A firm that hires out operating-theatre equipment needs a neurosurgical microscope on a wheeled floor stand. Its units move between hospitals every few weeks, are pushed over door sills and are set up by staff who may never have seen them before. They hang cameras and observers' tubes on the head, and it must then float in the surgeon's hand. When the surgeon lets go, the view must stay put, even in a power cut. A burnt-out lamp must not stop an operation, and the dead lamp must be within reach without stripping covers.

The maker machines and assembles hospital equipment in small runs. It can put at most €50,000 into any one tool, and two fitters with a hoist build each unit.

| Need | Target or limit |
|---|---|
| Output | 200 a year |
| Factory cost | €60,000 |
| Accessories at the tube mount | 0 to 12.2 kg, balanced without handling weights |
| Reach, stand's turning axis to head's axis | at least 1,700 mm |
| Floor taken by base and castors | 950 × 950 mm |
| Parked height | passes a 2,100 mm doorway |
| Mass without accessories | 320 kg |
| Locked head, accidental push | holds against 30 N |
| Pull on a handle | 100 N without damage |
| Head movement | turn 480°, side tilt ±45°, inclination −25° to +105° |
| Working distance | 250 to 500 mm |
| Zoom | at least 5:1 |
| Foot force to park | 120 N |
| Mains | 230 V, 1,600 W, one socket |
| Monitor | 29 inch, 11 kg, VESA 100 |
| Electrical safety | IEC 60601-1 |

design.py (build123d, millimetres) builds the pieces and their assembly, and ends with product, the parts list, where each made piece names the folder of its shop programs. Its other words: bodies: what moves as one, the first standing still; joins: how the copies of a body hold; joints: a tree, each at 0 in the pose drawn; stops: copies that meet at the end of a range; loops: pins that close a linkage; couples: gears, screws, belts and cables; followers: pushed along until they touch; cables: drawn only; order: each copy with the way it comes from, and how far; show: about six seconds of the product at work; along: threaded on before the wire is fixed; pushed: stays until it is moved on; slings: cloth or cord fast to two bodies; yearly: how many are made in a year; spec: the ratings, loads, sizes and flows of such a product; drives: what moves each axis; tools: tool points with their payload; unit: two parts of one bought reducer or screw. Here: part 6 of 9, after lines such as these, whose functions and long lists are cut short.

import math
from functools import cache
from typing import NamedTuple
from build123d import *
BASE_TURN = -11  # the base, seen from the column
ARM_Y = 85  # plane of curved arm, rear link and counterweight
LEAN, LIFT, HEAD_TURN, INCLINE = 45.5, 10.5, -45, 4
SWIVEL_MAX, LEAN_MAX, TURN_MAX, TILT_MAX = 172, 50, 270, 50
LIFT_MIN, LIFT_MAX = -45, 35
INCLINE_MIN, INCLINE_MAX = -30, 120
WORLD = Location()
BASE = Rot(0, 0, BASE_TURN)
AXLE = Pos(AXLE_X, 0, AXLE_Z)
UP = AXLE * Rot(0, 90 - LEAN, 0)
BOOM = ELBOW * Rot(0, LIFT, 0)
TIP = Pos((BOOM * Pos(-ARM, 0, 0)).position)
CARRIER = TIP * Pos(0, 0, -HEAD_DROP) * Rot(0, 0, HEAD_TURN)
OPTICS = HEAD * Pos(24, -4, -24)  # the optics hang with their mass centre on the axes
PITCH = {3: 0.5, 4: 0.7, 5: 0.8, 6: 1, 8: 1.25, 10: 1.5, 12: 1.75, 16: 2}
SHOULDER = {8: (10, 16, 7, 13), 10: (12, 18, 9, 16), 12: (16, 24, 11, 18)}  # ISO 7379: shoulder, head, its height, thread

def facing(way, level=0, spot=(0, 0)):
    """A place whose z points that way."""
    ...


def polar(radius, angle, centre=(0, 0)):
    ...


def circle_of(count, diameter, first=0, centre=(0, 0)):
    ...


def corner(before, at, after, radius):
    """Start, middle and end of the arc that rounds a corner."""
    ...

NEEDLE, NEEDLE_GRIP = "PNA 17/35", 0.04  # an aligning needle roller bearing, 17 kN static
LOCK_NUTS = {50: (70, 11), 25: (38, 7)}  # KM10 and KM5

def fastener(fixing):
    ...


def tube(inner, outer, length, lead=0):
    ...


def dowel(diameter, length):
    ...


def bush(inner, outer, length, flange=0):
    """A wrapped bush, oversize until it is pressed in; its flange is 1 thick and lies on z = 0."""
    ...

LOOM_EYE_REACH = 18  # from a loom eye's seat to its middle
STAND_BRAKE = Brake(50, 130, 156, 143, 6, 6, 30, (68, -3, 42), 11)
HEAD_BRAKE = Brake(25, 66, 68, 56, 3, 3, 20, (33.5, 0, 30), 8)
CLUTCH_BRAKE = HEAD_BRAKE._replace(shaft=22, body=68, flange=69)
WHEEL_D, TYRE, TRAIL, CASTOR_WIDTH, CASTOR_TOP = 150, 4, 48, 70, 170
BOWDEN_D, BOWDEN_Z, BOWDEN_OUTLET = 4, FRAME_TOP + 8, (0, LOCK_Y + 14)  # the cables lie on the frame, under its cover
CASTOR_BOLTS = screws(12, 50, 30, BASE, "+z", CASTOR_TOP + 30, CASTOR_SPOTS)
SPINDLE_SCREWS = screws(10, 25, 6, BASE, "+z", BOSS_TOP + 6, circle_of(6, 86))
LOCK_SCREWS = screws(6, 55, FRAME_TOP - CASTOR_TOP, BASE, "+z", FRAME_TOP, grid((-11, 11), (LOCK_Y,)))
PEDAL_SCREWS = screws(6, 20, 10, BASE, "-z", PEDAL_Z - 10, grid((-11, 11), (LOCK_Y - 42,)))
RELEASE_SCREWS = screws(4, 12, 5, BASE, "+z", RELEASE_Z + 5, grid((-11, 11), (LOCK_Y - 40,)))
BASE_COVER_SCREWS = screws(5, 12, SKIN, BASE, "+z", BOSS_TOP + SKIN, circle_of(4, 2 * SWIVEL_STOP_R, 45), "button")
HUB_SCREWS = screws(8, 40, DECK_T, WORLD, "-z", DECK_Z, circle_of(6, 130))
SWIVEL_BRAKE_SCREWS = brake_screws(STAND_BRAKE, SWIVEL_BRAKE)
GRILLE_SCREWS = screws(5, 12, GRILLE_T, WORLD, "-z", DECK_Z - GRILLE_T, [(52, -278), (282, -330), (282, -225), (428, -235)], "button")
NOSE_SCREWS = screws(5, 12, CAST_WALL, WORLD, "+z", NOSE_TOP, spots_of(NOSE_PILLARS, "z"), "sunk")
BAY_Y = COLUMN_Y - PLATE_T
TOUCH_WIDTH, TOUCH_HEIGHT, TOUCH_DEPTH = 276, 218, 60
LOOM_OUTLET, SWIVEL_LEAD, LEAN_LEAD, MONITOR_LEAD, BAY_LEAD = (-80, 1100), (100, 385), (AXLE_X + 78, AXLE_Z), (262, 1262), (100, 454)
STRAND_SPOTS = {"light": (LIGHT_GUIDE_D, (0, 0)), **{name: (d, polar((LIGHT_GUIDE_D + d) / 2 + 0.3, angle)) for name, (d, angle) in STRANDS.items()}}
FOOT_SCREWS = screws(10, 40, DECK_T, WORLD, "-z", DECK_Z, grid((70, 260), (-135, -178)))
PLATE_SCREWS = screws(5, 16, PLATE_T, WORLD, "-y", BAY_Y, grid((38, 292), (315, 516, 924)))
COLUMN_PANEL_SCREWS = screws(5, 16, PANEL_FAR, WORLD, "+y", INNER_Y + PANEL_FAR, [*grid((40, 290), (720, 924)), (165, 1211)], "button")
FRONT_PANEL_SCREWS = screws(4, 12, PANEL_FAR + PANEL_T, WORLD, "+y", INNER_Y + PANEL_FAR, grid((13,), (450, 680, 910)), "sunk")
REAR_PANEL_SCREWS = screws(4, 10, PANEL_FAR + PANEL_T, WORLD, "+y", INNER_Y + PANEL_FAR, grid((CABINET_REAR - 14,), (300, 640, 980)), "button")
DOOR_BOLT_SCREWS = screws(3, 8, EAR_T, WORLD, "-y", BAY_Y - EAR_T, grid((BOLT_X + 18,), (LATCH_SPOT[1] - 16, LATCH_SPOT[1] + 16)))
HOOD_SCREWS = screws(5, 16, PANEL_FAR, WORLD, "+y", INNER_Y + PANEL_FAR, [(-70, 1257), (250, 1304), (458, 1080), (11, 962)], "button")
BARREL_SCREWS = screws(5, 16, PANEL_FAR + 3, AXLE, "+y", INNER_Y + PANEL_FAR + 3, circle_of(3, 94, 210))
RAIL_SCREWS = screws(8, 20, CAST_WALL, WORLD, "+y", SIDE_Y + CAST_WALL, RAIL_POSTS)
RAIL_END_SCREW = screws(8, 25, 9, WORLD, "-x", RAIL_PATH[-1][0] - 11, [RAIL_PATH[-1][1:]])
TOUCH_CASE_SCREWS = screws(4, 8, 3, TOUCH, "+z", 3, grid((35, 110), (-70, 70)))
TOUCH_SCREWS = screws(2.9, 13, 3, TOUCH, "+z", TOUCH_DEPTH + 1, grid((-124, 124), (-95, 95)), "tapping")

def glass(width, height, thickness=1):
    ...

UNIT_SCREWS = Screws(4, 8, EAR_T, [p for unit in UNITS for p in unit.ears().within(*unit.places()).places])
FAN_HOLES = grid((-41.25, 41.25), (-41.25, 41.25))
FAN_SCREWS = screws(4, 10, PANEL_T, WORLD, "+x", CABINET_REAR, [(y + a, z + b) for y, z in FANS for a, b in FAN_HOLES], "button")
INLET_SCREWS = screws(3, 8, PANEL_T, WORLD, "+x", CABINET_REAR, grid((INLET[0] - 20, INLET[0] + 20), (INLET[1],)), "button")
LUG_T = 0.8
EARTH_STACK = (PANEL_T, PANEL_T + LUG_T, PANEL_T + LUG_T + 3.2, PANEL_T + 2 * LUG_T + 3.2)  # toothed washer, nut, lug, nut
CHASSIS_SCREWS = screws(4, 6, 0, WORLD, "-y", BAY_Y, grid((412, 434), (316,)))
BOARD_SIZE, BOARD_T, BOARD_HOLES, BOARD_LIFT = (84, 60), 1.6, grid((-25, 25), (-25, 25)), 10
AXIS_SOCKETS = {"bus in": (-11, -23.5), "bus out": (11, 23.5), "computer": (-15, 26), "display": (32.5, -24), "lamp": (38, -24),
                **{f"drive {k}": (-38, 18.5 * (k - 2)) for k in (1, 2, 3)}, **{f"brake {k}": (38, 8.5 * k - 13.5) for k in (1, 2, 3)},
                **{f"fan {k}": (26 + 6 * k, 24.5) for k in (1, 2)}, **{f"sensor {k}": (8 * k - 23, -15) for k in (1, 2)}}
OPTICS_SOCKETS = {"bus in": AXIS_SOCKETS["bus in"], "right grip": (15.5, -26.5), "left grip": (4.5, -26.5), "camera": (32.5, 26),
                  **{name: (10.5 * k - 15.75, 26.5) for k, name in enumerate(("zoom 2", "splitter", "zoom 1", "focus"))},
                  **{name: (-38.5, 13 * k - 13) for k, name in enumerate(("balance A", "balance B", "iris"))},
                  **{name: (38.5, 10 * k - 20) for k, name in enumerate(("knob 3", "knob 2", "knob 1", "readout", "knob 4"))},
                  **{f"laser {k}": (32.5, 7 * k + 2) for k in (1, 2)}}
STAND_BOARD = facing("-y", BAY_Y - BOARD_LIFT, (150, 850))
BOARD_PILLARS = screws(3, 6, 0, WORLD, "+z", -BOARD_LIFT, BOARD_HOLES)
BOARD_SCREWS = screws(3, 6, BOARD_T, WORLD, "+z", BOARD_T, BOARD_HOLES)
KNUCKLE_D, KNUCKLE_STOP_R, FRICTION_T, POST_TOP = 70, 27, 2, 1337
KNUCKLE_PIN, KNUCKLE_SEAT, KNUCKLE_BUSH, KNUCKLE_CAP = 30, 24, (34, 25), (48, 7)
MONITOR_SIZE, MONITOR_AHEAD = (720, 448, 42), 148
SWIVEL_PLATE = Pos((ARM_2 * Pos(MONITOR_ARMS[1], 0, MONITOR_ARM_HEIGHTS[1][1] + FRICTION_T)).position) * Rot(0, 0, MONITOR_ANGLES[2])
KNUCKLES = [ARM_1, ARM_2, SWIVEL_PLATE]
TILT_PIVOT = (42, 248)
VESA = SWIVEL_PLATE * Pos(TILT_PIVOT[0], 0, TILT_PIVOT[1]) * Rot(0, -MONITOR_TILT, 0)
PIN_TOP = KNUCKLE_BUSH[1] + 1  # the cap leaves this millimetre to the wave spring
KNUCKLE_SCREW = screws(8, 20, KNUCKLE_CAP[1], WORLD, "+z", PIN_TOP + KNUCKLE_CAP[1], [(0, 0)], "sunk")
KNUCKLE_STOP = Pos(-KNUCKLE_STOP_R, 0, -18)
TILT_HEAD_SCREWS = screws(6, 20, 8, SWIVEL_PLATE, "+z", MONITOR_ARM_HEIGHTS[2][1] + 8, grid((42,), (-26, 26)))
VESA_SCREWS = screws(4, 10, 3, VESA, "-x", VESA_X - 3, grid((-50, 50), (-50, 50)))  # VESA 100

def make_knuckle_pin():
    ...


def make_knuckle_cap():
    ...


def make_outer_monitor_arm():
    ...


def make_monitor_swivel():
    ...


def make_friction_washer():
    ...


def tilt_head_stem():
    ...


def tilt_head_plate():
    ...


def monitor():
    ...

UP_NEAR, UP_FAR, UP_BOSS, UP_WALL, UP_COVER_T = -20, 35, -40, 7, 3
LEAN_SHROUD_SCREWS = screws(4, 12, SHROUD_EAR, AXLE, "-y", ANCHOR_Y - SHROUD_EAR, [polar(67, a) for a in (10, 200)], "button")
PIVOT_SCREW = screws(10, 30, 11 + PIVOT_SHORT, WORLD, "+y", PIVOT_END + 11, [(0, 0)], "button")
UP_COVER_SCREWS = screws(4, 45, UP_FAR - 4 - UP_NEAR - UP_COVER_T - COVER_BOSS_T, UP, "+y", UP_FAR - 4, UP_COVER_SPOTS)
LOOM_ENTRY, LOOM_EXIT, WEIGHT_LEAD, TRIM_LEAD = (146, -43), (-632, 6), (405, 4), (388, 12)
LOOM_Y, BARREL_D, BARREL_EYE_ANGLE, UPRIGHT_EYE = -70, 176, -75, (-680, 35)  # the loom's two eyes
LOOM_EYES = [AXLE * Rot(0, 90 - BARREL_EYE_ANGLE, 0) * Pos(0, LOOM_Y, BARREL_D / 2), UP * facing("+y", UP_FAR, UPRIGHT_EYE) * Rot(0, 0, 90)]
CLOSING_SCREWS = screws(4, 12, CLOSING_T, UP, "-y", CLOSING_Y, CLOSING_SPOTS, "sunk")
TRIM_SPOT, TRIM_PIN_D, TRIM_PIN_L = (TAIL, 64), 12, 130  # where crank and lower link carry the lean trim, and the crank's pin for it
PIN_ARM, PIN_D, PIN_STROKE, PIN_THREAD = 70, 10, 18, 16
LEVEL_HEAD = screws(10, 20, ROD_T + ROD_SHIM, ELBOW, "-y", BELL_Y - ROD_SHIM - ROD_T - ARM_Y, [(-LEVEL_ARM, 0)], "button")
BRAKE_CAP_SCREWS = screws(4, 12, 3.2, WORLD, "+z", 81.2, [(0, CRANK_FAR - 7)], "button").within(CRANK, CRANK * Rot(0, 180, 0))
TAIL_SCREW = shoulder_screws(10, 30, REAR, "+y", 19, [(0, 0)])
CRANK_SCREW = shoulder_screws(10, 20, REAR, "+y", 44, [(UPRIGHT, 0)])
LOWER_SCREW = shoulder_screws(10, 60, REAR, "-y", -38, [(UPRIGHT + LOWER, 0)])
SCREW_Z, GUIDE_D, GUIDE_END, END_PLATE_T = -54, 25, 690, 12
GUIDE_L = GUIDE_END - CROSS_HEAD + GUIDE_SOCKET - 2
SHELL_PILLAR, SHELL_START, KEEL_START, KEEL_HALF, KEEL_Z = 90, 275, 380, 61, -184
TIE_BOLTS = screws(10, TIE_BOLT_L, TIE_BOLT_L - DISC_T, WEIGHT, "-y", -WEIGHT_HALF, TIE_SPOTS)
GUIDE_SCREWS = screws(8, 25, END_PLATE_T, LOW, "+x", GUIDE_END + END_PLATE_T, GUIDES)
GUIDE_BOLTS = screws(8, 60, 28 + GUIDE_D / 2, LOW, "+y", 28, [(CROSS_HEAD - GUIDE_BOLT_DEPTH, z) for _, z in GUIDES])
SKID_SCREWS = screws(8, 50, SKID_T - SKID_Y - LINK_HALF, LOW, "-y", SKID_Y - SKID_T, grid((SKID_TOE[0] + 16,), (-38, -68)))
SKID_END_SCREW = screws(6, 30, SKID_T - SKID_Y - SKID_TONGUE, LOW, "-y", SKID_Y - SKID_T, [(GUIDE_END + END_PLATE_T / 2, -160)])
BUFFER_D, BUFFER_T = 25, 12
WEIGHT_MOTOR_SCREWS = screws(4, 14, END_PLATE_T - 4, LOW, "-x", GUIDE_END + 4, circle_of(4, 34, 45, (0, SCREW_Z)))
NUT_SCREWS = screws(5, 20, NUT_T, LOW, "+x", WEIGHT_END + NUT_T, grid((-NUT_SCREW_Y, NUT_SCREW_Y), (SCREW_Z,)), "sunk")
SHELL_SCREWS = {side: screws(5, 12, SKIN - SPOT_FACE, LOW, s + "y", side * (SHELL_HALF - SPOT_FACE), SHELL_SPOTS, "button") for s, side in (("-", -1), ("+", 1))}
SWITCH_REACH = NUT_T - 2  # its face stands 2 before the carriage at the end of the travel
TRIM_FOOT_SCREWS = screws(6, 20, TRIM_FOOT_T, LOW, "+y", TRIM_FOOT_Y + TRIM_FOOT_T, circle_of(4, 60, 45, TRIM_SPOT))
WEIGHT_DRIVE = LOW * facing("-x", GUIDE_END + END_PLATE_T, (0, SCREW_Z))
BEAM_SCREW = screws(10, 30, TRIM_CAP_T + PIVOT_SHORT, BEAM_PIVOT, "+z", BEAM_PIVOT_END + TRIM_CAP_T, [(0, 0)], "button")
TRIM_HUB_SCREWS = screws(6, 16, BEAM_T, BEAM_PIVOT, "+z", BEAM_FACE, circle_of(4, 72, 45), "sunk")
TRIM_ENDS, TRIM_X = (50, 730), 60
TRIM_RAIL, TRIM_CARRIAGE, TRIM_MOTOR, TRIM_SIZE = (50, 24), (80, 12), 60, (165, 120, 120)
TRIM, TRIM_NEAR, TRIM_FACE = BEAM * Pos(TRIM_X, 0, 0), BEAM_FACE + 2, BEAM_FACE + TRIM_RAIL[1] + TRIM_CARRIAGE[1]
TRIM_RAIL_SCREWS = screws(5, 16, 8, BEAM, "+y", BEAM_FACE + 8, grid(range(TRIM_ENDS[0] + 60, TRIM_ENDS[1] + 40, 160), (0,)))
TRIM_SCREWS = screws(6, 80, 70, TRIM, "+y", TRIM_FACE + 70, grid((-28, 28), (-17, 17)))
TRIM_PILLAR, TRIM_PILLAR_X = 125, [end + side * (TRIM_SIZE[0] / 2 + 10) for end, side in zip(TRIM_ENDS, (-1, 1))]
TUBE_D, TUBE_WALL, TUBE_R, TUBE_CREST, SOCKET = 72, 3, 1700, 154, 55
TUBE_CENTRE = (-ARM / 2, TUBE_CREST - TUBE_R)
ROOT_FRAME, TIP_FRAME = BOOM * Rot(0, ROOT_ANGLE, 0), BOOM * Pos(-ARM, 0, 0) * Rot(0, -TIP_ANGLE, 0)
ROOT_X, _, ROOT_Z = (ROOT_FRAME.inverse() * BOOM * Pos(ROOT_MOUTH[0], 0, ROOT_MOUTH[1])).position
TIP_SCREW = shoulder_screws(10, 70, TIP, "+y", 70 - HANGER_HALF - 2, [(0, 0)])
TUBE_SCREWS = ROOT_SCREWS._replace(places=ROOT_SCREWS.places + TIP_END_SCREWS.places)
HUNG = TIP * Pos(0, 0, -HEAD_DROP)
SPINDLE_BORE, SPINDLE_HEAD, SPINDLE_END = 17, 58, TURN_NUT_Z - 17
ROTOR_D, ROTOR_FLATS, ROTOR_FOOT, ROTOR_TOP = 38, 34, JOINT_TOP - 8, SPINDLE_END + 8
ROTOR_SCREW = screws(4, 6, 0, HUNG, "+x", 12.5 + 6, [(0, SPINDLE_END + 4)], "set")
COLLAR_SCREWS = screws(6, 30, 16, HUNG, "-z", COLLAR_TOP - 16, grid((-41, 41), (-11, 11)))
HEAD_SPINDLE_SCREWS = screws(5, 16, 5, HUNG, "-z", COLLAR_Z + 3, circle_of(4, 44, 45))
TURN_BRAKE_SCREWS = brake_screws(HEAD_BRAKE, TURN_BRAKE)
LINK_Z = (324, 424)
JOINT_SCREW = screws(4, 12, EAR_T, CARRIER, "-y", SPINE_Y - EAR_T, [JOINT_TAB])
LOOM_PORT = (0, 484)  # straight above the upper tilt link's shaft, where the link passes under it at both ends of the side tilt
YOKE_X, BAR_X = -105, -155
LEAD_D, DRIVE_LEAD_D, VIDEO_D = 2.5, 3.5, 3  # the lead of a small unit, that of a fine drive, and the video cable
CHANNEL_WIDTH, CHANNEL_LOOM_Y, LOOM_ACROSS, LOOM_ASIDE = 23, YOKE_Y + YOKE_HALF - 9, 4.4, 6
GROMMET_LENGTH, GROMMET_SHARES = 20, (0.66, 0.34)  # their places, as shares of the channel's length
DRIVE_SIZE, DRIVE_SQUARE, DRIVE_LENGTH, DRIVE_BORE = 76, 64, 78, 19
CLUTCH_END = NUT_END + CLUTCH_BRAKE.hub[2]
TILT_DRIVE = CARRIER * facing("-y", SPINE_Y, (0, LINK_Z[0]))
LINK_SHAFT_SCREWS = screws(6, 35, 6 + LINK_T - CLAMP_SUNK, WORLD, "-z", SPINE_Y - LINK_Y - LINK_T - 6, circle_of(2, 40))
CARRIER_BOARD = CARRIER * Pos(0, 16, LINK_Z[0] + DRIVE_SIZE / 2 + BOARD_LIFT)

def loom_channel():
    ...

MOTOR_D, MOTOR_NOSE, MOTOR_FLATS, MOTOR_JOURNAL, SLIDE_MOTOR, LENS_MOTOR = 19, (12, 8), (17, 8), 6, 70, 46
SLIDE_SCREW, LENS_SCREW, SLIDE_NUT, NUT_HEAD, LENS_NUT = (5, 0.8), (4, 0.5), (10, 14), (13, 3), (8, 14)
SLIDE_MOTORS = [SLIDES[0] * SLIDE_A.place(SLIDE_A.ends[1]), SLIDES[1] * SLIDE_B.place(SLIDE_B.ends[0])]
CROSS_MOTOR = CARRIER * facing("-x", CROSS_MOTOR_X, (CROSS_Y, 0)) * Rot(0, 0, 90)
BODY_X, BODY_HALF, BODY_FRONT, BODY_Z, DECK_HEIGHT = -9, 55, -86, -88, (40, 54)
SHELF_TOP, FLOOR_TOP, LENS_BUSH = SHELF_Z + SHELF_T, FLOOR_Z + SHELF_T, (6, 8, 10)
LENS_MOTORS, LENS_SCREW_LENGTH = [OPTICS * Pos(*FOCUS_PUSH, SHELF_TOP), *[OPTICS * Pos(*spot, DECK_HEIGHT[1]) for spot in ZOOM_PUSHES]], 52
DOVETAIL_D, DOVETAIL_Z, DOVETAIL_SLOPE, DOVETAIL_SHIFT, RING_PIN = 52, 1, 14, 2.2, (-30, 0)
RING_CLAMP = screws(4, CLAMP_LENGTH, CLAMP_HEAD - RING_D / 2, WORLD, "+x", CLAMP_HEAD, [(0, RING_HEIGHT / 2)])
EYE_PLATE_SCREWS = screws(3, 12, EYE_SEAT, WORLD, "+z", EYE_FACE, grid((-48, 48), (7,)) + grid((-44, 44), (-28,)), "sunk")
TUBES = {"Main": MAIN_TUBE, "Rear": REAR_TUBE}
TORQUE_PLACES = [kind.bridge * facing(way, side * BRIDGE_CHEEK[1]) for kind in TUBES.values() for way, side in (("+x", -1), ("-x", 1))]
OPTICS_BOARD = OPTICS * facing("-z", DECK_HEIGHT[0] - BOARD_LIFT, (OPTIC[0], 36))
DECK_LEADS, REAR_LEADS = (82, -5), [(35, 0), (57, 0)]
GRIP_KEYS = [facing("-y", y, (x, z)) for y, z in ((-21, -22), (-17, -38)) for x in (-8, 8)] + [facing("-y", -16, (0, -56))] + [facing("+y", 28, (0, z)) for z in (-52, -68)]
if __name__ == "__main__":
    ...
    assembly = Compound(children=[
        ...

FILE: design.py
        KNUCKLES[0] * Pos(0, 0, KNUCKLE_BUSH[1]) * tube(30.4, 47, PIN_TOP - KNUCKLE_BUSH[1]),  # Wave spring-1
        KNUCKLES[0] * make_knuckle_cap(),  # Knuckle cap-1
        *[place * fastener(KNUCKLE_SCREW) for place in KNUCKLE_SCREW.within(KNUCKLES[0]).places],  # Knuckle screw
        KNUCKLES[1] * KNUCKLE_STOP * dowel(8, 24),  # Dowel 8x24-3
        KNUCKLES[1] * make_knuckle_pin(),  # Knuckle pin-2
        KNUCKLES[1] * Pos(0, 0, -FRICTION_T) * make_friction_washer(),  # Friction washer-2
        KNUCKLES[1] * make_outer_monitor_arm(),  # Outer monitor arm-1
        KNUCKLES[1] * bush(30, 34, 25),  # Bush 30x25-2
        KNUCKLES[1] * Pos(0, 0, KNUCKLE_BUSH[1]) * tube(30.4, 47, PIN_TOP - KNUCKLE_BUSH[1]),  # Wave spring-2
        KNUCKLES[1] * make_knuckle_cap(),  # Knuckle cap-2
        *[place * fastener(KNUCKLE_SCREW) for place in KNUCKLE_SCREW.within(KNUCKLES[1]).places],  # Knuckle screw
        KNUCKLES[2] * KNUCKLE_STOP * dowel(8, 24),  # Dowel 8x24-4
        KNUCKLES[2] * make_knuckle_pin(),  # Knuckle pin-3
        KNUCKLES[2] * Pos(0, 0, -FRICTION_T) * make_friction_washer(),  # Friction washer-3
        KNUCKLES[2] * make_monitor_swivel(),  # Monitor swivel-1
        KNUCKLES[2] * bush(30, 34, 25),  # Bush 30x25-3
        KNUCKLES[2] * Pos(0, 0, KNUCKLE_BUSH[1]) * tube(30.4, 47, PIN_TOP - KNUCKLE_BUSH[1]),  # Wave spring-3
        KNUCKLES[2] * make_knuckle_cap(),  # Knuckle cap-3
        *[place * fastener(KNUCKLE_SCREW) for place in KNUCKLE_SCREW.within(KNUCKLES[2]).places],  # Knuckle screw
        VESA * monitor(),  # Monitor-1
        VESA * facing("+x", MONITOR_AHEAD - TILT_PIVOT[0] - 1, (0, 12)) * Rot(0, 0, 90) * glass(MONITOR_SIZE[0] - 72.4, MONITOR_SIZE[1] - 88.4),  # Monitor screen-1
        SWIVEL_PLATE * tilt_head_stem(),  # Tilt head stem-1
        VESA * tilt_head_plate(),  # Tilt head plate-1
        VESA * facing("+y", -20, (0, -30)) * dowel(4, 40),  # Dowel 4x40-1
        *[place * fastener(VESA_SCREWS) for place in VESA_SCREWS.places],  # VESA screw
        *[place * fastener(TILT_HEAD_SCREWS) for place in TILT_HEAD_SCREWS.places],  # Tilt head screw
    ])


# ---------------------------------------------------------------- the product

WHITE, GREY, SILVER, DARK, BLACK, RED, SCREEN = "#d4d6d5 paint", "#a9acac paint", "#c3c5c6 paint", "#4a4d50 paint", "#141516 paint", "#c0281e paint", "#1a1d24 plastic"
ALUMINIUM, CAST_ALUMINIUM, SHEET_ALUMINIUM, IRON = "aluminium 6061-T6", "aluminium A356", "aluminium 5052-H32", "cast iron"
STEEL, STRONG_STEEL, SHAFT_STEEL, STAINLESS, ABS = "mild steel S235", "structural steel S355", "steel C45", "stainless steel 304", "ABS"
CASTOR = "twin-wheel swivel castor 150 mm with cable deflectors, 150 kg, total lock of wheel and swivel by Bowden cable, 100 N"
PEDAL_UNIT = "pedal actuator for four cable-locked castors, 25 mm crank, with latch and sprung release lever"
DOOR_LATCH = "quarter-turn latch with detent, press-in body 16, stud 5 x 210 with cross pin and 2.8 mm cross hole"
BOLT_UNIT = "push solenoid with return spring, 24 V 5 W, continuous duty, 12 mm stroke, 2.5 mm bolt"
ROTARY_JOINT = "hybrid rotary joint: light guide coupling 5 mm on the axis, 75 ohm video channel, slip ring 8 x 5 A"
TRIM_SLIDE = f"lead screw slide 50 x 36 with ball guide, {TRIM_ENDS[1] - TRIM_ENDS[0]} mm stroke, self-locking Tr12x2, gear motor 24 V 15 W with encoder, 300 N at 8 mm/s"
INDEX_PLUNGER = "index plunger with rest position, hardened 10 mm pin, 18 mm stroke, M16 body"
DOOR_HINGE = "concealed gooseneck hinge for sheet metal doors, 90 degrees, with friction"
LEAD_SCREW = "lead screw Tr12x2 with bronze nut, planetary gear motor 24 V 20 W 1.5 N m and encoder"
FINE_DRIVE = "hollow-shaft rotary actuator, DC motor 24 V 5 W with encoder, self-locking worm 30:1 into a flat strain wave size 17, 100:1, 16 N m"
CLUTCH_UNIT = "permanent-magnet clutch 68 mm, 13 N m, 24 V 12 W, bore 22, hub on its own bearing"
ANGLE_ENCODER = "absolute magnetic ring encoder 48 mm, 14 bit, PWM output, 5 V"
SLIDE_DRIVE = "lead screw M5x0.8 with bronze nut, self-locking, on a planetary gear motor 24 V 5 W 84:1 with absolute multi-turn encoder, PWM output, 400 N at 1 mm/s"
LENS_DRIVE = "ground lead screw M4x0.5 with sprung anti-backlash nut, on a planetary gear motor 24 V 3 W 4.4:1 with preloaded bearings and absolute multi-turn encoder, PWM output, 40 N at 12 mm/s"
ENCODER = "rotary encoder with detents, knurled 4 mm shaft with a flat, 5 V"
TOUCH_PANEL = "touch panel 10.4 inch with keys, 24 V 15 W"
MONITOR = "medical monitor 29 inch, 24 V 120 W, VESA 100"
TILT_HEAD = "monitor tilt head VESA 100 with torque hinge, 25 N m"
TORQUE_HINGE = "press-in torque hinge insert 12 x 10, 1.2 N m, knurled body and knurled 6 mm shaft"
MAGNET_GRAMS, ARMATURE_GRAMS = {STAND_BRAKE: 2300, HEAD_BRAKE: 330, CLUTCH_BRAKE: 350}, {STAND_BRAKE: 1350, HEAD_BRAKE: 200, CLUTCH_BRAKE: 210}


def made(folder, material, finish):
    return {"folder": folder, "material": material, "finish": finish}


def bought(name, finish, grams, **more):
    return {"bought": name, "finish": finish, "grams": grams, **more}


def thread(size, start, end, spot=(0, 0), male=False, pitch=None):
    return {"male": male, "d": size, "pitch": pitch or PITCH[size], "from": [*spot, start], "to": [*spot, end]}


def at(frame, x=0, y=0, z=0):
    return [round(v, 3) for v in (frame * Pos(x, y, z)).position]


def step(frame, x, y, z):
    return [round(v, 6) for v in (frame * Pos(x, y, z)).position - frame.position]


def way(frame, x, y, z):
    return [round(v, 6) for v in ((frame * Pos(x, y, z)).position - frame.position).normalized()]


def tapped(fixing, frame, through=0):
    """The threads that a set of screws finds in the piece that stands at frame."""
    end = fixing.grip + through if through else fixing.length + math.ceil(1.5 * PITCH[fixing.size])
    return [{**thread(fixing.size, 0, 0), "from": at(frame.inverse() * p, z=-fixing.grip), "to": at(frame.inverse() * p, z=-end)} for p in fixing.places]


def standard(fixing, **more):
    size, length = fixing.size, fixing.length
    if fixing.head == "shoulder":
        shoulder, _, _, threaded = SHOULDER[size]
        return {**bought(f"shoulder screw ISO 7379 {shoulder} x {length - threaded} M{size}, with locking patch", "steel", round(shoulder ** 2 * (length + 12) / 165),
                         threads=[thread(size, threaded - length, -length, male=True)]), **more}
    norm = {"cap": "ISO4762 M", "button": "ISO7380 M", "sunk": "ISO10642 M", "set": "ISO4026 M", "tapping": "TAPPING "}[fixing.head]
    return {"bought": f"{norm}{size:g}x{length:g}", **more}


def bearing(number, share):
    name = f"aligning needle roller bearing {NEEDLE}" if number == NEEDLE else f"BEARING {number}" if number in (6805, 6003, 6001, 6000) else f"sealed ball bearing {number}-2RS"
    return bought(name, "steel", round({6010: 260, 6906: 48, 6805: 22, 6003: 39, 6001: 22, 6000: 19, NEEDLE: 73}[number] * share))


def brake(kind, grams):
    rating = "72 N m 24 V 35 W" if kind == STAND_BRAKE else "12 N m 24 V 12 W"
    return bought(f"permanent-magnet holding brake {rating}", "blackened steel", grams[kind])


def hardened_dowel(diameter, length):
    return bought(f"hardened dowel pin DIN 6325 {diameter} m6 x {length}", "steel", round(diameter ** 2 * length / 162, 1))


def hexagon_spacer(size, length):
    return bought(f"hexagon spacer M{size} x {length}, male-female", "zinc steel", round(size ** 2 * length / 52), threads=[thread(size, 0, -2 * size, male=True), thread(size, length, length - 2.4 * size)])


def copies(name, first, last):
    return [f"{name}-{k}" for k in range(first, last + 1)]


def yoke_pivot(k):
    """What one screw clamps to a link."""
    return [f"{name}-{k}" for name in ("Yoke pin", "Bearing 6003 inner ring", "Inner spacer 22", "Yoke washer", "Yoke screw")] + [f"Bearing 6003 inner ring-{k + 3}"]


def rings(number, *ks):
    return [f"Bearing {number} {ring} ring-{k}" for k in ks for ring in ("inner", "outer")]


def put(names, direction=None, travel=30, **more):
    return {"put": names, "from": direction, "travel": travel, **more} if direction else {"put": names, **more}


def drive_in(names, fixing, travel=0):
    return put(names, way(fixing.places[0], 0, 0, 1), travel or fixing.length + 3)


def binocular_joins(name, k):
    body, bridge = f"{name} tube-1", f"{name} bridge-1"
    return [*[[copy, body, "glue"] for copy in (*copies(f"{name} tube lens", 1, 2), f"Fixed mirror-{k}", f"{name} bellows-1")], [f"Hinge mirror-{k}", f"Mirror carrier-{k}", "glue"],
            *[[f"{side} Porro prism-{k}", bridge, "glue"] for side in ("Left", "Right")], *[[copy, bridge, "press"] for copy in (f"Dowel 4x20-{k}", *copies("Torque insert", 2 * k - 1, 2 * k))],
            [f"Dowel 6x70-{k}", body, "press"], [f"Torque shaft-{2 * k - 1}", body, "press"], [f"Torque shaft-{2 * k}", f"{name} lid-1", "press"]]


def binocular_steps(name, k):
    """A tube is built aside, set into its ring beside the lip, and pushed under it."""
    kind, key, pair = TUBES[name], name.lower(), (2 * k - 1, 2 * k)
    out, across = way(kind.bridge, 0, 0, 1), way(kind.ring, 1, 0, 0)
    groups = {f"prism housing {n}": [put([f"Prism housing-{n}"]), put([f"Rhomboid prism-{n}"], way(kind.bridge, 0, 0, -1), 35), put([f"Eyepiece-{n}"], out, 25)] for n in pair}
    groups[f"{key} mirror"] = [put([f"Mirror carrier-{k}"]), put([f"Hinge mirror-{k}"], way(kind.carrier, 0, 0, 1), 25)]
    groups[f"{key} bridge"] = [
        put([f"{name} bridge-1"]),
        put([f"Left Porro prism-{k}", f"Right Porro prism-{k}"], out, 25),
        put([f"{name} eye plate-1"], out, 10),
        drive_in(copies("Eye plate screw", 4 * k - 3, 4 * k), EYE_PLATE_SCREWS.within(kind.bridge)),
        *[put(copies(piece, *pair), out, 20) for piece in ("Dowel 3x8", "Prism plate", "Eye spring", "Eye pivot")],
        *[put([f"@prism housing {n}"], out, 20) for n in pair],
    ]
    groups[f"{key} tube"] = [
        put([f"{name} tube-1"]),
        put(copies(f"{name} tube lens", 1, 2), way(kind.ring, 0, 0, -1), 15),
        put([f"Fixed mirror-{k}"], across, 60),
        put([f"Dowel 6x70-{k}"], across, 70),
        put([f"@{key} mirror"], across, 70),
        put([f"{name} lid-1"], across, 15),
        drive_in(copies("Lid screw", 3 * k - 2, 3 * k), kind.lid_screws),
        put([f"{name} bellows-1"], out, 30),
        put([f"@{key} bridge"], out, 60),
        *[put([f"Torque insert-{n}", f"Torque shaft-{n}"], way(TORQUE_PLACES[n - 1], 0, 0, -1), 25) for n in pair],
        put([f"Dowel 4x20-{k}"], way(kind.ring, -1, 0, 0), 30),
    ]
    return [*[{"group": group, "steps": steps} for group, steps in groups.items()], put([f"@{key} tube"], path=[step(kind.ring, DOVETAIL_SHIFT, 0, 0), step(kind.ring, 0, 0, 30)]),
            drive_in([f"Ring clamp-{k}"], RING_CLAMP.within(kind.ring))]


def hinge(name, on, moves, frame, axis, limits=None, **more):
    joint = {"name": name, "type": "hinge", "on": on, "moves": moves, "at": at(frame), "axis": way(frame, *axis), **more}
    return {**joint, "range": list(limits)} if limits else joint


def slide(name, on, moves, frame, axis, limits, **more):
    return {**hinge(name, on, moves, frame, axis, limits, **more), "type": "slide"}


def pin(first, second, frame):
    return {"between": [first, second], "at": at(frame), "axis": way(frame, 0, 1, 0)}


def stops(joint, limits, first, second):
    return [{"joint": joint, "at": limit, "between": [first, second]} for limit in limits]


def drive(joint, fixed, moving, rated, peak, speed, **more):
    return {"joint": joint, "by": [fixed, moving], "rated": rated, "peak": peak, "speed": speed, **more}


X, Y, Z = (1, 0, 0), (0, 1, 0), (0, 0, 1)
SWIVEL_RANGE = (BASE_TURN - SWIVEL_MAX, BASE_TURN + SWIVEL_MAX)
INCLINE_RANGE = (INCLINE_MIN - INCLINE, INCLINE_MAX - INCLINE)
MOTOR_THREAD, NUT_THREAD = (thread(size, 0, -length, male=True) for size, length in (MOTOR_NOSE, SLIDE_NUT))
# The small drives: joint, the motor's body and place, the lead of its screw, and its motor, screw and nut
SCREW_DRIVES = [("balance A", "cradle", SLIDE_MOTORS[0], SLIDE_SCREW[1], "Slide motor-1", "Slide screw A-1", "Slide nut-1"),
                ("balance B", "slide A", SLIDE_MOTORS[1], SLIDE_SCREW[1], "Slide motor-2", "Slide screw B-1", "Slide nut-2"),
                ("balance C", "bottom link", CROSS_MOTOR, SLIDE_SCREW[1], "Slide motor-3", "Slide screw C-1", "Cheek nut-1"),
                *[(joint, "head", place, LENS_SCREW[1], f"Lens motor-{k}", f"Lens screw-{k}", f"Lens nut-{k}") for k, (joint, place) in enumerate(zip(("focus", "zoom 1", "zoom 2"), LENS_MOTORS), 1)]]
LEAN_RANGE, LIFT_RANGE = (LEAN - LEAN_MAX, LEAN + LEAN_MAX), (LIFT_MIN - LIFT, LIFT_MAX - LIFT)

# ---------------------------------------------------------------- cables

CORD, GREY_CORD, EARTH_WIRE = "#26282a rubber", "#b9bcbc rubber", "#7fa829 plastic"
BOARD_Y, TOUCH_BACK = BAY_Y - BOARD_LIFT - BOARD_T, TOUCH_DEPTH - 30
BOARD_TOP, BOARD_UNDER = LINK_Z[0] + DRIVE_SIZE / 2 + BOARD_LIFT + BOARD_T, DECK_HEIGHT[0] - BOARD_LIFT - BOARD_T
WIRE_D, LEAD_Z = 0.9, 14  # one wire of a small unit's lead, and the height at which leads run in the head
LAMP_POLES = (-226, -256)  # the y of each lamp's anode and cathode lead
LUG_Z, LIGHT_Z = EARTH_STACK[2] + LUG_T / 2, FLOOR_TOP + 22
HEAD_LOOP_Y, HEAD_LOOP_Z, MONITOR_LOOP = 206, -100, (220, 1220)  # slack behind the head, and behind the hood
WEIGHT_LOOP_Z = -190  # slack under the lower pivot, which the weight's lead lays round the upright's end as the arm folds


def on(frame, *points):
    return [(frame * Pos(p)).position for p in points]


def cable(diameter, finish, *legs):
    """Each leg (body, corners) goes with its body, in round bends; across a joint the cable hangs free from the last bush, eye or channel to the next."""
    through = []
    for body, corners in legs:
        spots = [Vector(c) for c in corners]
        ways = [(b - a).normalized() for a, b in zip(spots, spots[1:])]
        run = [(spots[0], ways[0])]
        for k in range(1, len(spots) - 1):
            if ways[k - 1].get_angle(ways[k]) > 0.1:
                start, _, end = corner(*spots[k - 1:k + 2], 3.1 * diameter)
                run += [(start, ways[k - 1]), (end, ways[k])]
        through += [[body, [round(v, 2) for v in p], [round(v, 4) for v in w]] for p, w in run + [(spots[-1], ways[-1])]]
    return {"d": diameter, "finish": finish, "through": through}


def fixed_lead(diameter, body, frame, *corners):
    return cable(diameter, CORD, (body, on(frame, *corners)))

def from_stand_board(socket, y):
    x, _, z = (STAND_BOARD * Pos(AXIS_SOCKETS[socket])).position
    return [(x, BOARD_Y, z), (x, y, z)]


def from_carrier_board(socket, z, *corners):
    x, y, _ = (CARRIER.inverse() * CARRIER_BOARD * Pos(AXIS_SOCKETS[socket])).position
    return [(x, y, BOARD_TOP), (x, y, z), *corners]


def from_optics_board(socket, z, *corners):
    x, y, _ = (OPTICS.inverse() * OPTICS_BOARD * Pos(OPTICS_SOCKETS[socket])).position
    return "head", on(OPTICS, (x, y, BOARD_UNDER), (x, y, z), *corners)


def loom_line():
    """The loom's core from the column to the rotary joint. At the lean it is held under the barrel, in the middle of the swing, and hangs in a loop from there.
    At the elbow it runs behind the upright and passes under the pin, so that folding the arm slackens it."""
    (u, v), (a, b), (x, y) = LOOM_OUTLET, LOOM_ENTRY, LOOM_EXIT
    eye_x, eye_y, side = UPRIGHT_EYE[0], UP_FAR + LOOM_EYE_REACH, 22.5
    tube_way = [(x, side, z) for x, z in (polar(TUBE_R, 90 + a, TUBE_CENTRE) for a in (-14, -10, -5, 0, 5, 10, 13))]
    return [("column", on(WORLD, (30, -222, v), (u, -222, v), (u, LOOM_Y, v)) + on(LOOM_EYES[0], (-42, 0, LOOM_EYE_REACH), (50, 0, LOOM_EYE_REACH)) + on(AXLE, (-42, LOOM_Y, -146))),
            ("upright", on(UP, (a, -40, b), (a, 2, b), (70, 2, 50), (0, 2, 68), (-90, 2, 55), (-150, y, 49), (x, y, 49), (x, y, 118), (eye_x, eye_y, 118), (eye_x, eye_y, 2), (-745, ARM_Y + side, 2))),
            ("arm", on(ROOT_FRAME, (22, side, -44), (-44, side, -40), (-54, side, ROOT_Z)) + on(BOOM, *tube_way)),
            ("hanger", on(TIP, (48, 11, 24), (46, 11, -1), (3, 11, -52), (0, 0, -84)) + on(HUNG, (0, 0, SPINDLE_END)))]


def strand(name, start, *branch):
    """One lead of the loom, mitred along its core; with a branch, it leaves the loom just inside the upright."""
    line, (diameter, (u, v)) = loom_line(), STRAND_SPOTS[name]
    core = [p for _, corners in line for p in corners]
    ways = [(b - a).normalized() for a, b in zip(core, core[1:])]
    side, spots = Vector(0, u, v), []
    for spot, come, go in zip(core, ways[:1] + ways, ways + ways[-1:]):
        mitre = (come + go).normalized()
        spots.append(spot + side - come * (side.dot(mitre) / come.dot(mitre)))
        side -= mitre * (2 * side.dot(mitre))
    legs = [(body, [spots.pop(0) for _ in corners]) for body, corners in line]
    rest = [("upright", legs[1][1][:2] + branch[0]), *branch[1:]] if branch else legs[1:]
    return cable(diameter, CORD, ("column", [*start, *legs[0][1]]), *rest)


def yoke_loom(start, d, aside=0, *end):
    """From the carrier round the upper link and down the yoke's channel; the thin leads lie aside of the two thick ones.
    Those to the head hang in a loop behind it, which serves the inclination and the three slides."""
    (x, z), y = LOOM_PORT, CHANNEL_LOOM_Y
    channel = [(p.X + d, y - aside, p.Y) for p in map(loom_channel().position_at, (0.82, GROMMET_SHARES[0], 0.5, GROMMET_SHARES[1], 0.18))]
    loop = [(YOKE_X + 14 + d, HEAD_LOOP_Y - aside, 30), *[(u, HEAD_LOOP_Y + d - 2.5 * aside, HEAD_LOOP_Z) for u in (YOKE_X + 2 * d, 10)]]
    return [("carrier", on(CARRIER, *start, (x + d, 36, z + aside), (x + d, 130 - d, z + aside), (x + 74 - aside, 150 + aside, z - 24 + d))),
            ("yoke", on(CARRIER, (40, 172 + aside, 374 + d), (-50, 196 + aside, 366 + d), (YOKE_X + 8 + d, 204 + aside, 310), *channel, *(end or loop)))]


def to_tilt_housing(start, d):
    return yoke_loom(start, d, LOOM_ASIDE, (YOKE_X - 12, 202, 56 + d), (YOKE_X + 34, 202, 64 + d), (YOKE_X + 34, 130, 64 + d))


def pair(*legs):
    """Two wires side by side."""
    return [cable(1.2, finish, *[(body, [Vector(c) + Vector(step(CARRIER, s, s, s)) for c in corners]) for body, corners in legs]) for s, finish in ((-0.6, CORD), (0.6, "#c0281e plastic"))]


def wires(count, lead):
    """A small unit's lead as the bundle of single wires that its plug is crimped to."""
    bundle, last = [[] for _ in range(count)], Vector(lead["through"][0][2])
    side = Plane((0, 0, 0), z_dir=last).x_dir * (LEAD_D - WIRE_D) / 2
    for body, spot, way in lead["through"]:
        if last.cross(Vector(way)).length > 0.01:
            side = side.rotate(Axis((0, 0, 0), last.cross(Vector(way))), last.get_angle(Vector(way)))
        last = Vector(way)
        for k, wire in enumerate(bundle):
            wire.append([body, [round(v, 2) for v in Vector(spot) + side.rotate(Axis((0, 0, 0), last), 360 * k / count)], way])
    return [{"d": WIRE_D, "finish": CORD, "through": wire} for wire in bundle]


def head_lead(socket, *corners):
    return cable(LEAD_D, CORD, from_optics_board(socket, LEAD_Z, *corners))


def through_deck(k, *corners):
    """The k-th of the six leads that rise into the top module."""
    x, y = circle_of(6, 10, 30, DECK_LEADS)[k]
    return [(x, y, LEAD_Z), (x, y, corners[0][2]), *corners]


def out_of_head(socket, k, *corners):
    """The k-th of the four leads that leave the optics by their second rear hole."""
    x, z = circle_of(4, 7, 45, REAR_LEADS[1])[k]
    inside = [] if "grip" in socket else [(x, 48, z + 4)]
    return from_optics_board(socket, LEAD_Z if inside else z, *inside, (x, 73, z), (x, 96, z), *corners)


def bowden(x, y):
    """From the pedal unit up through the frame, round the spindle's boss, and down into a castor's head."""
    u, v = math.copysign(1, x), math.copysign(1, y)
    start = (BOWDEN_OUTLET[0] + 2.6 * u, BOWDEN_OUTLET[1] + 2.6 * v)
    run = [(60 * u, start[1]), (135 * u, -140), (135 * u, 154)] if y > 0 else [(x - u * (start[1] - y), start[1])]
    return fixed_lead(BOWDEN_D, "base", BASE, (*start, CASTOR_TOP), *[(*spot, BOWDEN_Z) for spot in (start, *run, (x, y))], (x, y, CASTOR_TOP))


def key_tail(key):
    return on(key, (0, 0, -17), (0, 0, -9))


def key_leads(body, grip):
    """A grip's lead is looped on from button to button."""
    return [lead for a, b in zip(GRIP_KEYS, GRIP_KEYS[1:]) for lead in pair((body, on(grip, *key_tail(a)[::-1], *key_tail(b))))]


def bell_leads(frame, fixed, moving):
    """Inside a fine drive's bell: from its notch to the clutch, with a wrap for the axis's range, and to the angle reader."""
    level, notch, r = CLUTCH_END - 15, -DRIVE_SIZE / 2, CLUTCH_BRAKE.body / 2
    wrap = lambda dz: [(*polar(r + 1.4, a), level + dz) for a in range(-60, 1, 15)] + [(*polar(r + 0.4, 15), level + dz)]
    entry = lambda dz: [(-3, notch + 0.6, 7 + dz), (0, -r - 1.4, 8 + dz), (4, -r - 1.4, 11 + dz)]
    return [*[cable(1.2, finish, (fixed, on(frame, *entry(dz))), (moving, on(frame, *wrap(dz)))) for dz, finish in ((-0.8, CORD), (0.8, "#c0281e plastic"))],
            fixed_lead(2, fixed, frame, (5, notch + 2, 4), (2.5, -31, 4))]


GRIP_LEAD = [(0, -26, -14), (0, 2, -14), (0, 2, -52), key_tail(GRIP_KEYS[5])[1]]

product = {
    "name": "Overhead neurosurgical microscope on a floor stand",
    "yearly": 200,
    "pieces": {
        "Base frame": made("base_frame", IRON, GREY),
        "Castor head": bought(CASTOR, "zinc steel", 230, threads=[thread(12, CASTOR_TOP, CASTOR_TOP - 26)]),
        "Castor fork": bought(CASTOR, "#55585b plastic", 750),
        "Castor wheels": bought(CASTOR, "#b4b6b6 plastic", 700),
        "Castor tyre": bought(CASTOR, "#3a3c3e plastic", 50),
        "Castor bolt": standard(CASTOR_BOLTS),
        "Pedal unit": bought(PEDAL_UNIT, "#3a3c3e paint", 850, threads=tapped(LOCK_SCREWS, BASE)),
        "Pedal lever": bought(PEDAL_UNIT, "#7c7f80 paint", 230),
        "Release lever": bought(PEDAL_UNIT, "#7c7f80 paint", 70, threads=tapped(RELEASE_SCREWS, BASE, 8)),
        "Brake pedal": made("brake_pedal", ALUMINIUM, "aluminium"),
        "Pedal screw": standard(PEDAL_SCREWS),
        "Release pedal": made("release_pedal", ALUMINIUM, "aluminium"),
        "Release screw": standard(RELEASE_SCREWS),
        "Lock screw": standard(LOCK_SCREWS),
        "Base cover": made("base_cover", ABS, "#1d1f21 plastic"),
        "Pedal apron": made("pedal_apron", ABS, "#1d1f21 plastic"),
        "Base cover screw": standard(BASE_COVER_SCREWS),
        "Dowel 12x36": hardened_dowel(12, 36),
        "Swivel spindle": made("swivel_spindle", SHAFT_STEEL, "blackened steel"),
        "Spindle screw": standard(SPINDLE_SCREWS),
        "Deck": made("deck", STEEL, GREY),
        "Air grille": made("air_grille", SHEET_ALUMINIUM, "aluminium"),
        "Grille screw": standard(GRILLE_SCREWS),
        "Swivel hub": made("swivel_hub", ALUMINIUM, "aluminium"),
        "Hub screw": standard(HUB_SCREWS),
        "Bearing 6010 inner ring": bearing(6010, 0.3),
        "Bearing 6010 outer ring": bearing(6010, 0.7),
        "Bearing spacer": made("bearing_spacer", STEEL, "zinc steel"),
        "Inner spacer 32": bought("spacer collar 50.1 x 58 x 32, ground", "steel", 168),
        "Pillar M5x130": hexagon_spacer(5, 130),
        "Column": made("column", CAST_ALUMINIUM, GREY),
        "Foot screw": standard(FOOT_SCREWS),
        "Key 50": bought("parallel key DIN 6885 A 14x9x36", "steel", 33),
        "Stand brake magnet": brake(STAND_BRAKE, MAGNET_GRAMS),
        "Stand brake armature": brake(STAND_BRAKE, ARMATURE_GRAMS),
        "Stand brake screw": standard(SWIVEL_BRAKE_SCREWS),
        "Lock nut KM10": bought("self-locking shaft nut KM10 M50x1.5", "steel", 140, threads=[thread(50, 0, LOCK_NUTS[50][1], pitch=1.5)]),
        "Inner panel": made("inner_panel", SHEET_ALUMINIUM, WHITE),
        "Column panel screw": standard(COLUMN_PANEL_SCREWS),
        "Loom gland": bought("split cable gland insert for a 24 mm hole, six leads", "black rubber", 2),
        "Cable bush 12": bought("rubber cable bush for a 12 mm hole", "black rubber", 1),
        "Cable bush 9": bought("rubber cable bush for a 9 mm hole", "black rubber", 1),
        "Main axle": made("main_axle", SHAFT_STEEL, "blackened steel"),
        "Column key": bought("parallel key DIN 6885 A 14x9x70", "steel", 66),
        "Torque sensor": bought("strain-gauge torque sleeve for a 22 mm bore, with amplifier, 5 V", "stainless steel", 40),
        "Equipment plate": made("equipment_plate", ALUMINIUM, "aluminium"),
        "Plate screw": standard(PLATE_SCREWS),
        "Cable bush 24": bought("rubber cable bush for a 24 mm hole", "black rubber", 1),
        "Xenon lamp": bought("xenon arc lamp module 400 W with reflector, heat sink and thermal switch", "#2b2d2f paint", 1900),
        "Lamp changer": bought("motorised changeover mirror 24 V with attenuator, light meter and light guide port", "#2b2d2f paint", 1400),
        "Lamp supply": bought("xenon lamp power supply with igniter and 24 V lamp-lit output, 100-240 V 400 W", "aluminium", 2300),
        "DC supply": bought("medical power supply 100-240 V, 24 V 500 W", "aluminium", 1300),
        "Video computer": bought("fanless video and control computer 24 V 60 W", "#2b2d2f paint", 2400),
        "Unit screw": standard(UNIT_SCREWS),
        "Chassis earth screw": standard(CHASSIS_SCREWS),
        "Door bolt body": bought(BOLT_UNIT, "zinc steel", 110),
        "Door bolt": bought(BOLT_UNIT, "stainless steel", 18),
        "Door bolt screw": standard(DOOR_BOLT_SCREWS),
        "Pillar M3x10": hexagon_spacer(3, 10),
        "Axis board": made("axis_board", "FR4", "green plastic"),
        "Optics board": made("optics_board", "FR4", "green plastic"),
        "Board screw": standard(BOARD_SCREWS),
        "Front panel": made("front_panel", SHEET_ALUMINIUM, WHITE),
        "Clinch nut": {"bought": "CLINCH M4"},
        "Rear panel": made("rear_panel", SHEET_ALUMINIUM, WHITE),
        "Fan": bought("fan 92 x 92 x 25, 24 V 5 W", "black plastic", 110, threads=[thread(4, 0, 12, spot) for spot in FAN_HOLES]),
        "Fan screw": standard(FAN_SCREWS),
        "Mains inlet": bought("mains inlet IEC 60320 C14 250 V 10 A with two-pole switch, two 8 A time-lag fuses and filter", "black plastic", 120, threads=[thread(3, 0, -6, (0, y)) for y in (-20, 20)]),
        "Inlet screw": standard(INLET_SCREWS),
        "Earth stud": {"bought": "STUD M4x12", "finish": WHITE},
        "Earth washer": bought("toothed lock washer DIN 6797 A 4.3", "zinc steel", 0.2),
        "Earth lug": bought("ring cable lug M4, 1.5 mm2", "zinc steel", 0.3),
        "Earth nut": {"bought": "ISO4032 M4"},
        "Hinge stud": {"bought": "STUD M4x12", "finish": WHITE},
        "Hinge foot": bought(DOOR_HINGE, "zinc steel", 45),
        "Hinge neck": bought(DOOR_HINGE, "zinc steel", 85),
        "Hinge nut": {"bought": "ISO4032 M4"},
        "Door switch": bought("reed interlock switch 24 V 0.5 A, self-adhesive", "black plastic", 4),
        "Hood": made("hood", CAST_ALUMINIUM, WHITE),
        "Hook": made("hook", STAINLESS, "stainless steel"),
        "Push rail": made("push_rail", STEEL, RED),
        "Rail post": made("rail_post", STEEL, RED),
        "Rail plug": made("rail_plug", STEEL, RED),
        "Rail cap": made("rail_cap", STEEL, RED),
        "Rail screw": standard(RAIL_SCREWS),
        "Rail end screw": standard(RAIL_END_SCREW),
        "Touch case": made("touch_case", ABS, GREY),
        "Touch case screw": standard(TOUCH_CASE_SCREWS),
        "Touch panel": bought(TOUCH_PANEL, GREY, 1300),
        "Touch glass": bought(TOUCH_PANEL, SCREEN, 80),
        "Touch screw": standard(TOUCH_SCREWS),
        "Hood cap": made("hood_cap", ALUMINIUM, SILVER),
        "Front panel screw": standard(FRONT_PANEL_SCREWS, finish=WHITE),
        "Rear panel screw": standard(REAR_PANEL_SCREWS),
        "Hood screw": standard(HOOD_SCREWS),
        "Door": made("door", SHEET_ALUMINIUM, WHITE),
        "Door magnet": bought("cased actuator for a reed switch, self-adhesive", "black plastic", 6),
        "Latch body": bought(DOOR_LATCH, "stainless steel", 12),
        "Latch stud": bought(DOOR_LATCH, "stainless steel", 35),
        "Nose cover": made("nose_cover", CAST_ALUMINIUM, WHITE),
        "Nose screw": standard(NOSE_SCREWS, finish=WHITE),
        "Barrel": made("barrel", ALUMINIUM, WHITE),
        "Barrel screw": standard(BARREL_SCREWS),
        "Upright": made("upright", CAST_ALUMINIUM, WHITE),
        "Dowel 20x60": hardened_dowel(20, 60),
        "Circlip": bought("internal circlip DIN 472 80 x 2.5, graded in thickness", "blackened steel", 26, material="spring steel", flexible=True),
        "Closing plate": made("closing_plate", SHEET_ALUMINIUM, WHITE),
        "Closing screw": standard(CLOSING_SCREWS),
        "Loom eye": bought("screw-in cable eye M6, 22 mm, split, rubber-lined", "#3a3c3e plastic", 9, threads=[thread(6, 0, -5, male=True)]),
        "Exit bush": bought("rubber cable bush for a 25 mm hole", "black rubber", 2),
        "Lock pin body": bought(INDEX_PLUNGER, "stainless steel", 55, threads=[thread(PIN_THREAD, UP_NEAR, UP_FAR, male=True)]),
        "Lock pin": bought(INDEX_PLUNGER, "stainless steel", 90),
        "Entry gland": bought("chromed cable bushing for a 26 mm hole", "chrome", 35),
        "Upper cover": made("upper_cover", SHEET_ALUMINIUM, WHITE),
        "Cover boss": made("cover_boss", ALUMINIUM, "aluminium"),
        "Lower cover": made("lower_cover", SHEET_ALUMINIUM, WHITE),
        "Upright cover screw": standard(UP_COVER_SCREWS),
        "Pivot pin": made("pivot_pin", "alloy steel 42CrMo4", "blackened steel"),
        "Hub cap": made("hub_cap", ALUMINIUM, SILVER),
        "Axle spacer": made("axle_spacer", STEEL, "zinc steel"),
        "Dowel 8x70": hardened_dowel(8, 70),
        "Anchor plate": made("anchor_plate", STEEL, WHITE),
        "Lean shroud": made("lean_shroud", "PA12", "#a9acac plastic"),
        "Lift shroud": made("lift_shroud", "PA12", "#a9acac plastic"),
        "Shroud screw": standard(LEAN_SHROUD_SCREWS),
        "Elbow housing": made("elbow_housing", CAST_ALUMINIUM, WHITE),
        "Bearing 6906 inner ring": bearing(6906, 0.3),
        "Bearing 6906 outer ring": bearing(6906, 0.7),
        "Bearing 6001 inner ring": bearing(6001, 0.3),
        "Bearing 6001 outer ring": bearing(6001, 0.7),
        "Needle bearing inner ring": bearing(NEEDLE, 0.25),
        "Needle bearing outer ring": bearing(NEEDLE, 0.75),
        "Tail sleeve": bought("spacer sleeve 12.1 x 17 n6 x 21.8, hardened and ground", "steel", 19),
        "Curved tube": made("curved_tube", "aluminium 6061-T4", SILVER),
        "Bell crank": made("bell_crank", ALUMINIUM, "aluminium"),
        "Far spacer": made("far_spacer", STEEL, "zinc steel"),
        "Level rod": made("level_rod", STRONG_STEEL, WHITE),
        "Bearing 6000 inner ring": bearing(6000, 0.3),
        "Bearing 6000 outer ring": bearing(6000, 0.7),
        "Rod shim": bought("shim ring 10.1 x 15 x 1, ground", "steel", 0.8),
        "Rod screw": standard(LEVEL_HEAD),
        "Tie rod": made("tie_rod", STRONG_STEEL, "zinc steel"),
        "Tip housing": made("tip_housing", CAST_ALUMINIUM, WHITE),
        "Tube screw": standard(TUBE_SCREWS),
        "Near spacer": made("near_spacer", STEEL, "zinc steel"),
        "Pivot washer": made("pivot_washer", STEEL, "zinc steel"),
        "Tip cover": made("tip_cover", SHEET_ALUMINIUM, SILVER),
        "Pivot cap": made("pivot_cap", ALUMINIUM, SILVER),
        "Pivot screw": standard(PIVOT_SCREW),
        "Lift crank": made("lift_crank", ALUMINIUM, WHITE),
        "Collar 3.9": bought("spacer collar 12.1 x 17 x 3.9, ground", "steel", 3),
        "Dowel 20x85": hardened_dowel(20, 85),
        "Trim pin": bought(f"precision shaft {TRIM_PIN_D} h6 x {TRIM_PIN_L}, hardened", "chrome", 115),
        "Brake cap": made("brake_cap", ALUMINIUM, WHITE),
        "Brake cap screw": standard(BRAKE_CAP_SCREWS),
        "Lower link": made("lower_link", CAST_ALUMINIUM, WHITE),
        "Long spacer": made("long_spacer", STEEL, "zinc steel"),
        "Guide rod": bought(f"precision shaft 25 h6 x {GUIDE_L}, hardened, one end tapped M8, the other cross-drilled 8.2", "chrome", 1460, threads=[thread(8, 0, 20)]),
        "Guide bolt": standard(GUIDE_BOLTS),
        "Buffer": {"bought": f"FOOT {BUFFER_D}x{BUFFER_T}"},
        "Pillar M5x90": hexagon_spacer(5, SHELL_PILLAR),
        "Link tube": made("link_tube", STEEL, BLACK),
        "Link fork": made("link_fork", STEEL, BLACK),
        "Link eye": made("link_eye", STEEL, BLACK),
        "Link boss": made("link_boss", STEEL, BLACK),
        "Lower sleeve": bought("spacer sleeve 12.1 x 17 n6 x 43.8, hardened and ground", "steel", 38),
        "Tail screw": standard(TAIL_SCREW, finish="blackened steel"),
        "Crank screw": standard(CRANK_SCREW),
        "Lower screw": standard(LOWER_SCREW),
        "Inner cheek": made("inner_cheek", STEEL, "zinc steel"),
        "Bush 25x20": bought("plain bush 25 x 28 x 20, PTFE-lined bronze", "bronze", 20),
        "Weight disc": made("weight_disc", STEEL, "zinc steel"),
        "Weight carriage": made("weight_carriage", STEEL, "zinc steel"),
        "Outer cheek": made("outer_cheek", STEEL, "zinc steel"),
        "Tie bolt": {"bought": f"ROD M10x{TIE_BOLTS.length}"},
        "Tie nut": {"bought": "ISO4032 M10"},
        "Weight motor": bought(LEAD_SCREW, "#2b2d2f paint", 520, threads=tapped(WEIGHT_MOTOR_SCREWS, WEIGHT_DRIVE)),
        "Weight screw": bought(LEAD_SCREW, "steel", 245),
        "Weight nut": bought(LEAD_SCREW, "bronze", 130),
        "End plate": made("end_plate", ALUMINIUM, "aluminium"),
        "Weight motor screw": standard(WEIGHT_MOTOR_SCREWS),
        "End switch": bought("inductive proximity switch M8 x 40, 4 mm range, PNP, 5 to 30 V", "stainless steel", 20, threads=[thread(8, 0, -SWITCH_REACH - END_PLATE_T, male=True)]),
        "Guide screw": standard(GUIDE_SCREWS),
        "Nut screw": standard(NUT_SCREWS),
        "Near shell": made("near_shell", ABS, "black plastic"),
        "Shell screw": standard(SHELL_SCREWS[-1], finish="blackened steel"),
        "Far shell": made("far_shell", ABS, "black plastic"),
        "Skid spacer": bought("spacer sleeve 8.4 x 16 x 26", "blackened steel", 30),
        "Skid end spacer": bought("spacer sleeve 6.4 x 10 x 5.5", "blackened steel", 2),
        "Skid": made("skid", ALUMINIUM, BLACK),
        "Skid rubber": bought("rubber strip 10 x 6 x 558, 70 Shore A", "black rubber", 41, material="rubber"),

        "Skid screw": standard(SKID_SCREWS, finish="blackened steel"),
        "Skid end screw": standard(SKID_END_SCREW, finish="blackened steel"),
        "Trim pivot": made("trim_pivot", SHAFT_STEEL, "blackened steel"),
        "Trim pivot screw": standard(TRIM_FOOT_SCREWS),
        "Trim hub": made("trim_hub", ALUMINIUM, WHITE),
        "Trim beam": made("trim_beam", ALUMINIUM, WHITE),
        "Trim hub screw": standard(TRIM_HUB_SCREWS),
        "Trim cap": made("trim_cap", STEEL, "zinc steel"),
        "Trim cap screw": bought(f"button head screw ISO 7380 M10 x {BEAM_SCREW.length}, with locking patch", "blackened steel", 22, threads=[thread(10, 0, -BEAM_SCREW.length, male=True)]),
        "Trim slide": bought(TRIM_SLIDE, "aluminium", 2200),
        "Trim carriage": bought(TRIM_SLIDE, "aluminium", 150, threads=tapped(TRIM_SCREWS, TRIM, TRIM_CARRIAGE[1] - 0.1)),
        "Trim slide screw": standard(TRIM_RAIL_SCREWS),
        "Trim weight": made("trim_weight", STEEL, "zinc steel"),
        "Trim weight screw": standard(TRIM_SCREWS),
        "Pillar M5x125": hexagon_spacer(5, TRIM_PILLAR),
        "Trim cover": made("trim_cover", ABS, "#d4d6d5 plastic"),
        "Hanger": made("hanger", CAST_ALUMINIUM, WHITE),
        "Collar 30": bought("spacer collar 12.1 x 17 x 30, ground", "steel", 26),
        "Collar 1.9": bought("spacer collar 12.1 x 17 x 1.9, ground", "steel", 2),
        "Hanger collar": made("hanger_collar", ALUMINIUM, WHITE),
        "Collar screw": standard(COLLAR_SCREWS),
        "Dowel 5x16": hardened_dowel(5, 16),
        "Head spindle": made("head_spindle", SHAFT_STEEL, "blackened steel"),
        "Head spindle screw": standard(HEAD_SPINDLE_SCREWS),
        "Tip screw": standard(TIP_SCREW, finish=WHITE),
        "Stop ring": made("stop_ring", STAINLESS, "stainless steel"),
        "Carrier block": made("carrier_block", ALUMINIUM, "aluminium"),
        "Bearing 6805 inner ring": bearing(6805, 0.3),
        "Bearing 6805 outer ring": bearing(6805, 0.7),
        "Turn spacer": made("turn_spacer", STEEL, "zinc steel"),
        "Inner spacer 23": bought("spacer collar 25.1 x 28.5 x 23, ground", "steel", 26),
        "Key 25": bought("parallel key DIN 6885 A 8x5x20, low form", "steel", 6),
        "Head brake magnet": brake(HEAD_BRAKE, MAGNET_GRAMS),
        "Head brake armature": brake(HEAD_BRAKE, ARMATURE_GRAMS),
        "Head brake screw": standard(TURN_BRAKE_SCREWS),
        "Lock nut KM5": bought("self-locking shaft nut KM5 M25x1.5", "steel", 25, threads=[thread(25, 0, LOCK_NUTS[25][1], pitch=1.5)]),
        "Rotary joint rotor": bought(ROTARY_JOINT, "stainless steel", 50, threads=[thread(25, ROTOR_TOP, SPINDLE_END, pitch=1.5), *tapped(ROTOR_SCREW, HUNG, 6)]),
        "Rotor screw": standard(ROTOR_SCREW),
        "Rotary joint stator": bought(ROTARY_JOINT, "aluminium", 170),
        "Rotary joint screw": standard(JOINT_SCREW),
        "Carrier spine": made("carrier_spine", ALUMINIUM, WHITE),
        "Shaft spacer": made("shaft_spacer", STEEL, "zinc steel"),
        "Inner spacer 11": bought("spacer collar 25.1 x 28.5 x 11, ground", "steel", 12),
        "Tilt link": made("tilt_link", ALUMINIUM, WHITE),
        "Link clamp": made("link_clamp", STRONG_STEEL, "zinc steel"),
        "Dowel 8x18": hardened_dowel(8, 18),
        "Lower shaft": made("lower_shaft", SHAFT_STEEL, "blackened steel"),
        "Link shaft screw": standard(LINK_SHAFT_SCREWS),
        "Upper shaft": made("upper_shaft", SHAFT_STEEL, "blackened steel"),
        "Fine drive": bought(FINE_DRIVE, "#2b2d2f paint", 700, threads=tapped(BOARD_PILLARS.within(CARRIER_BOARD), TILT_DRIVE)),
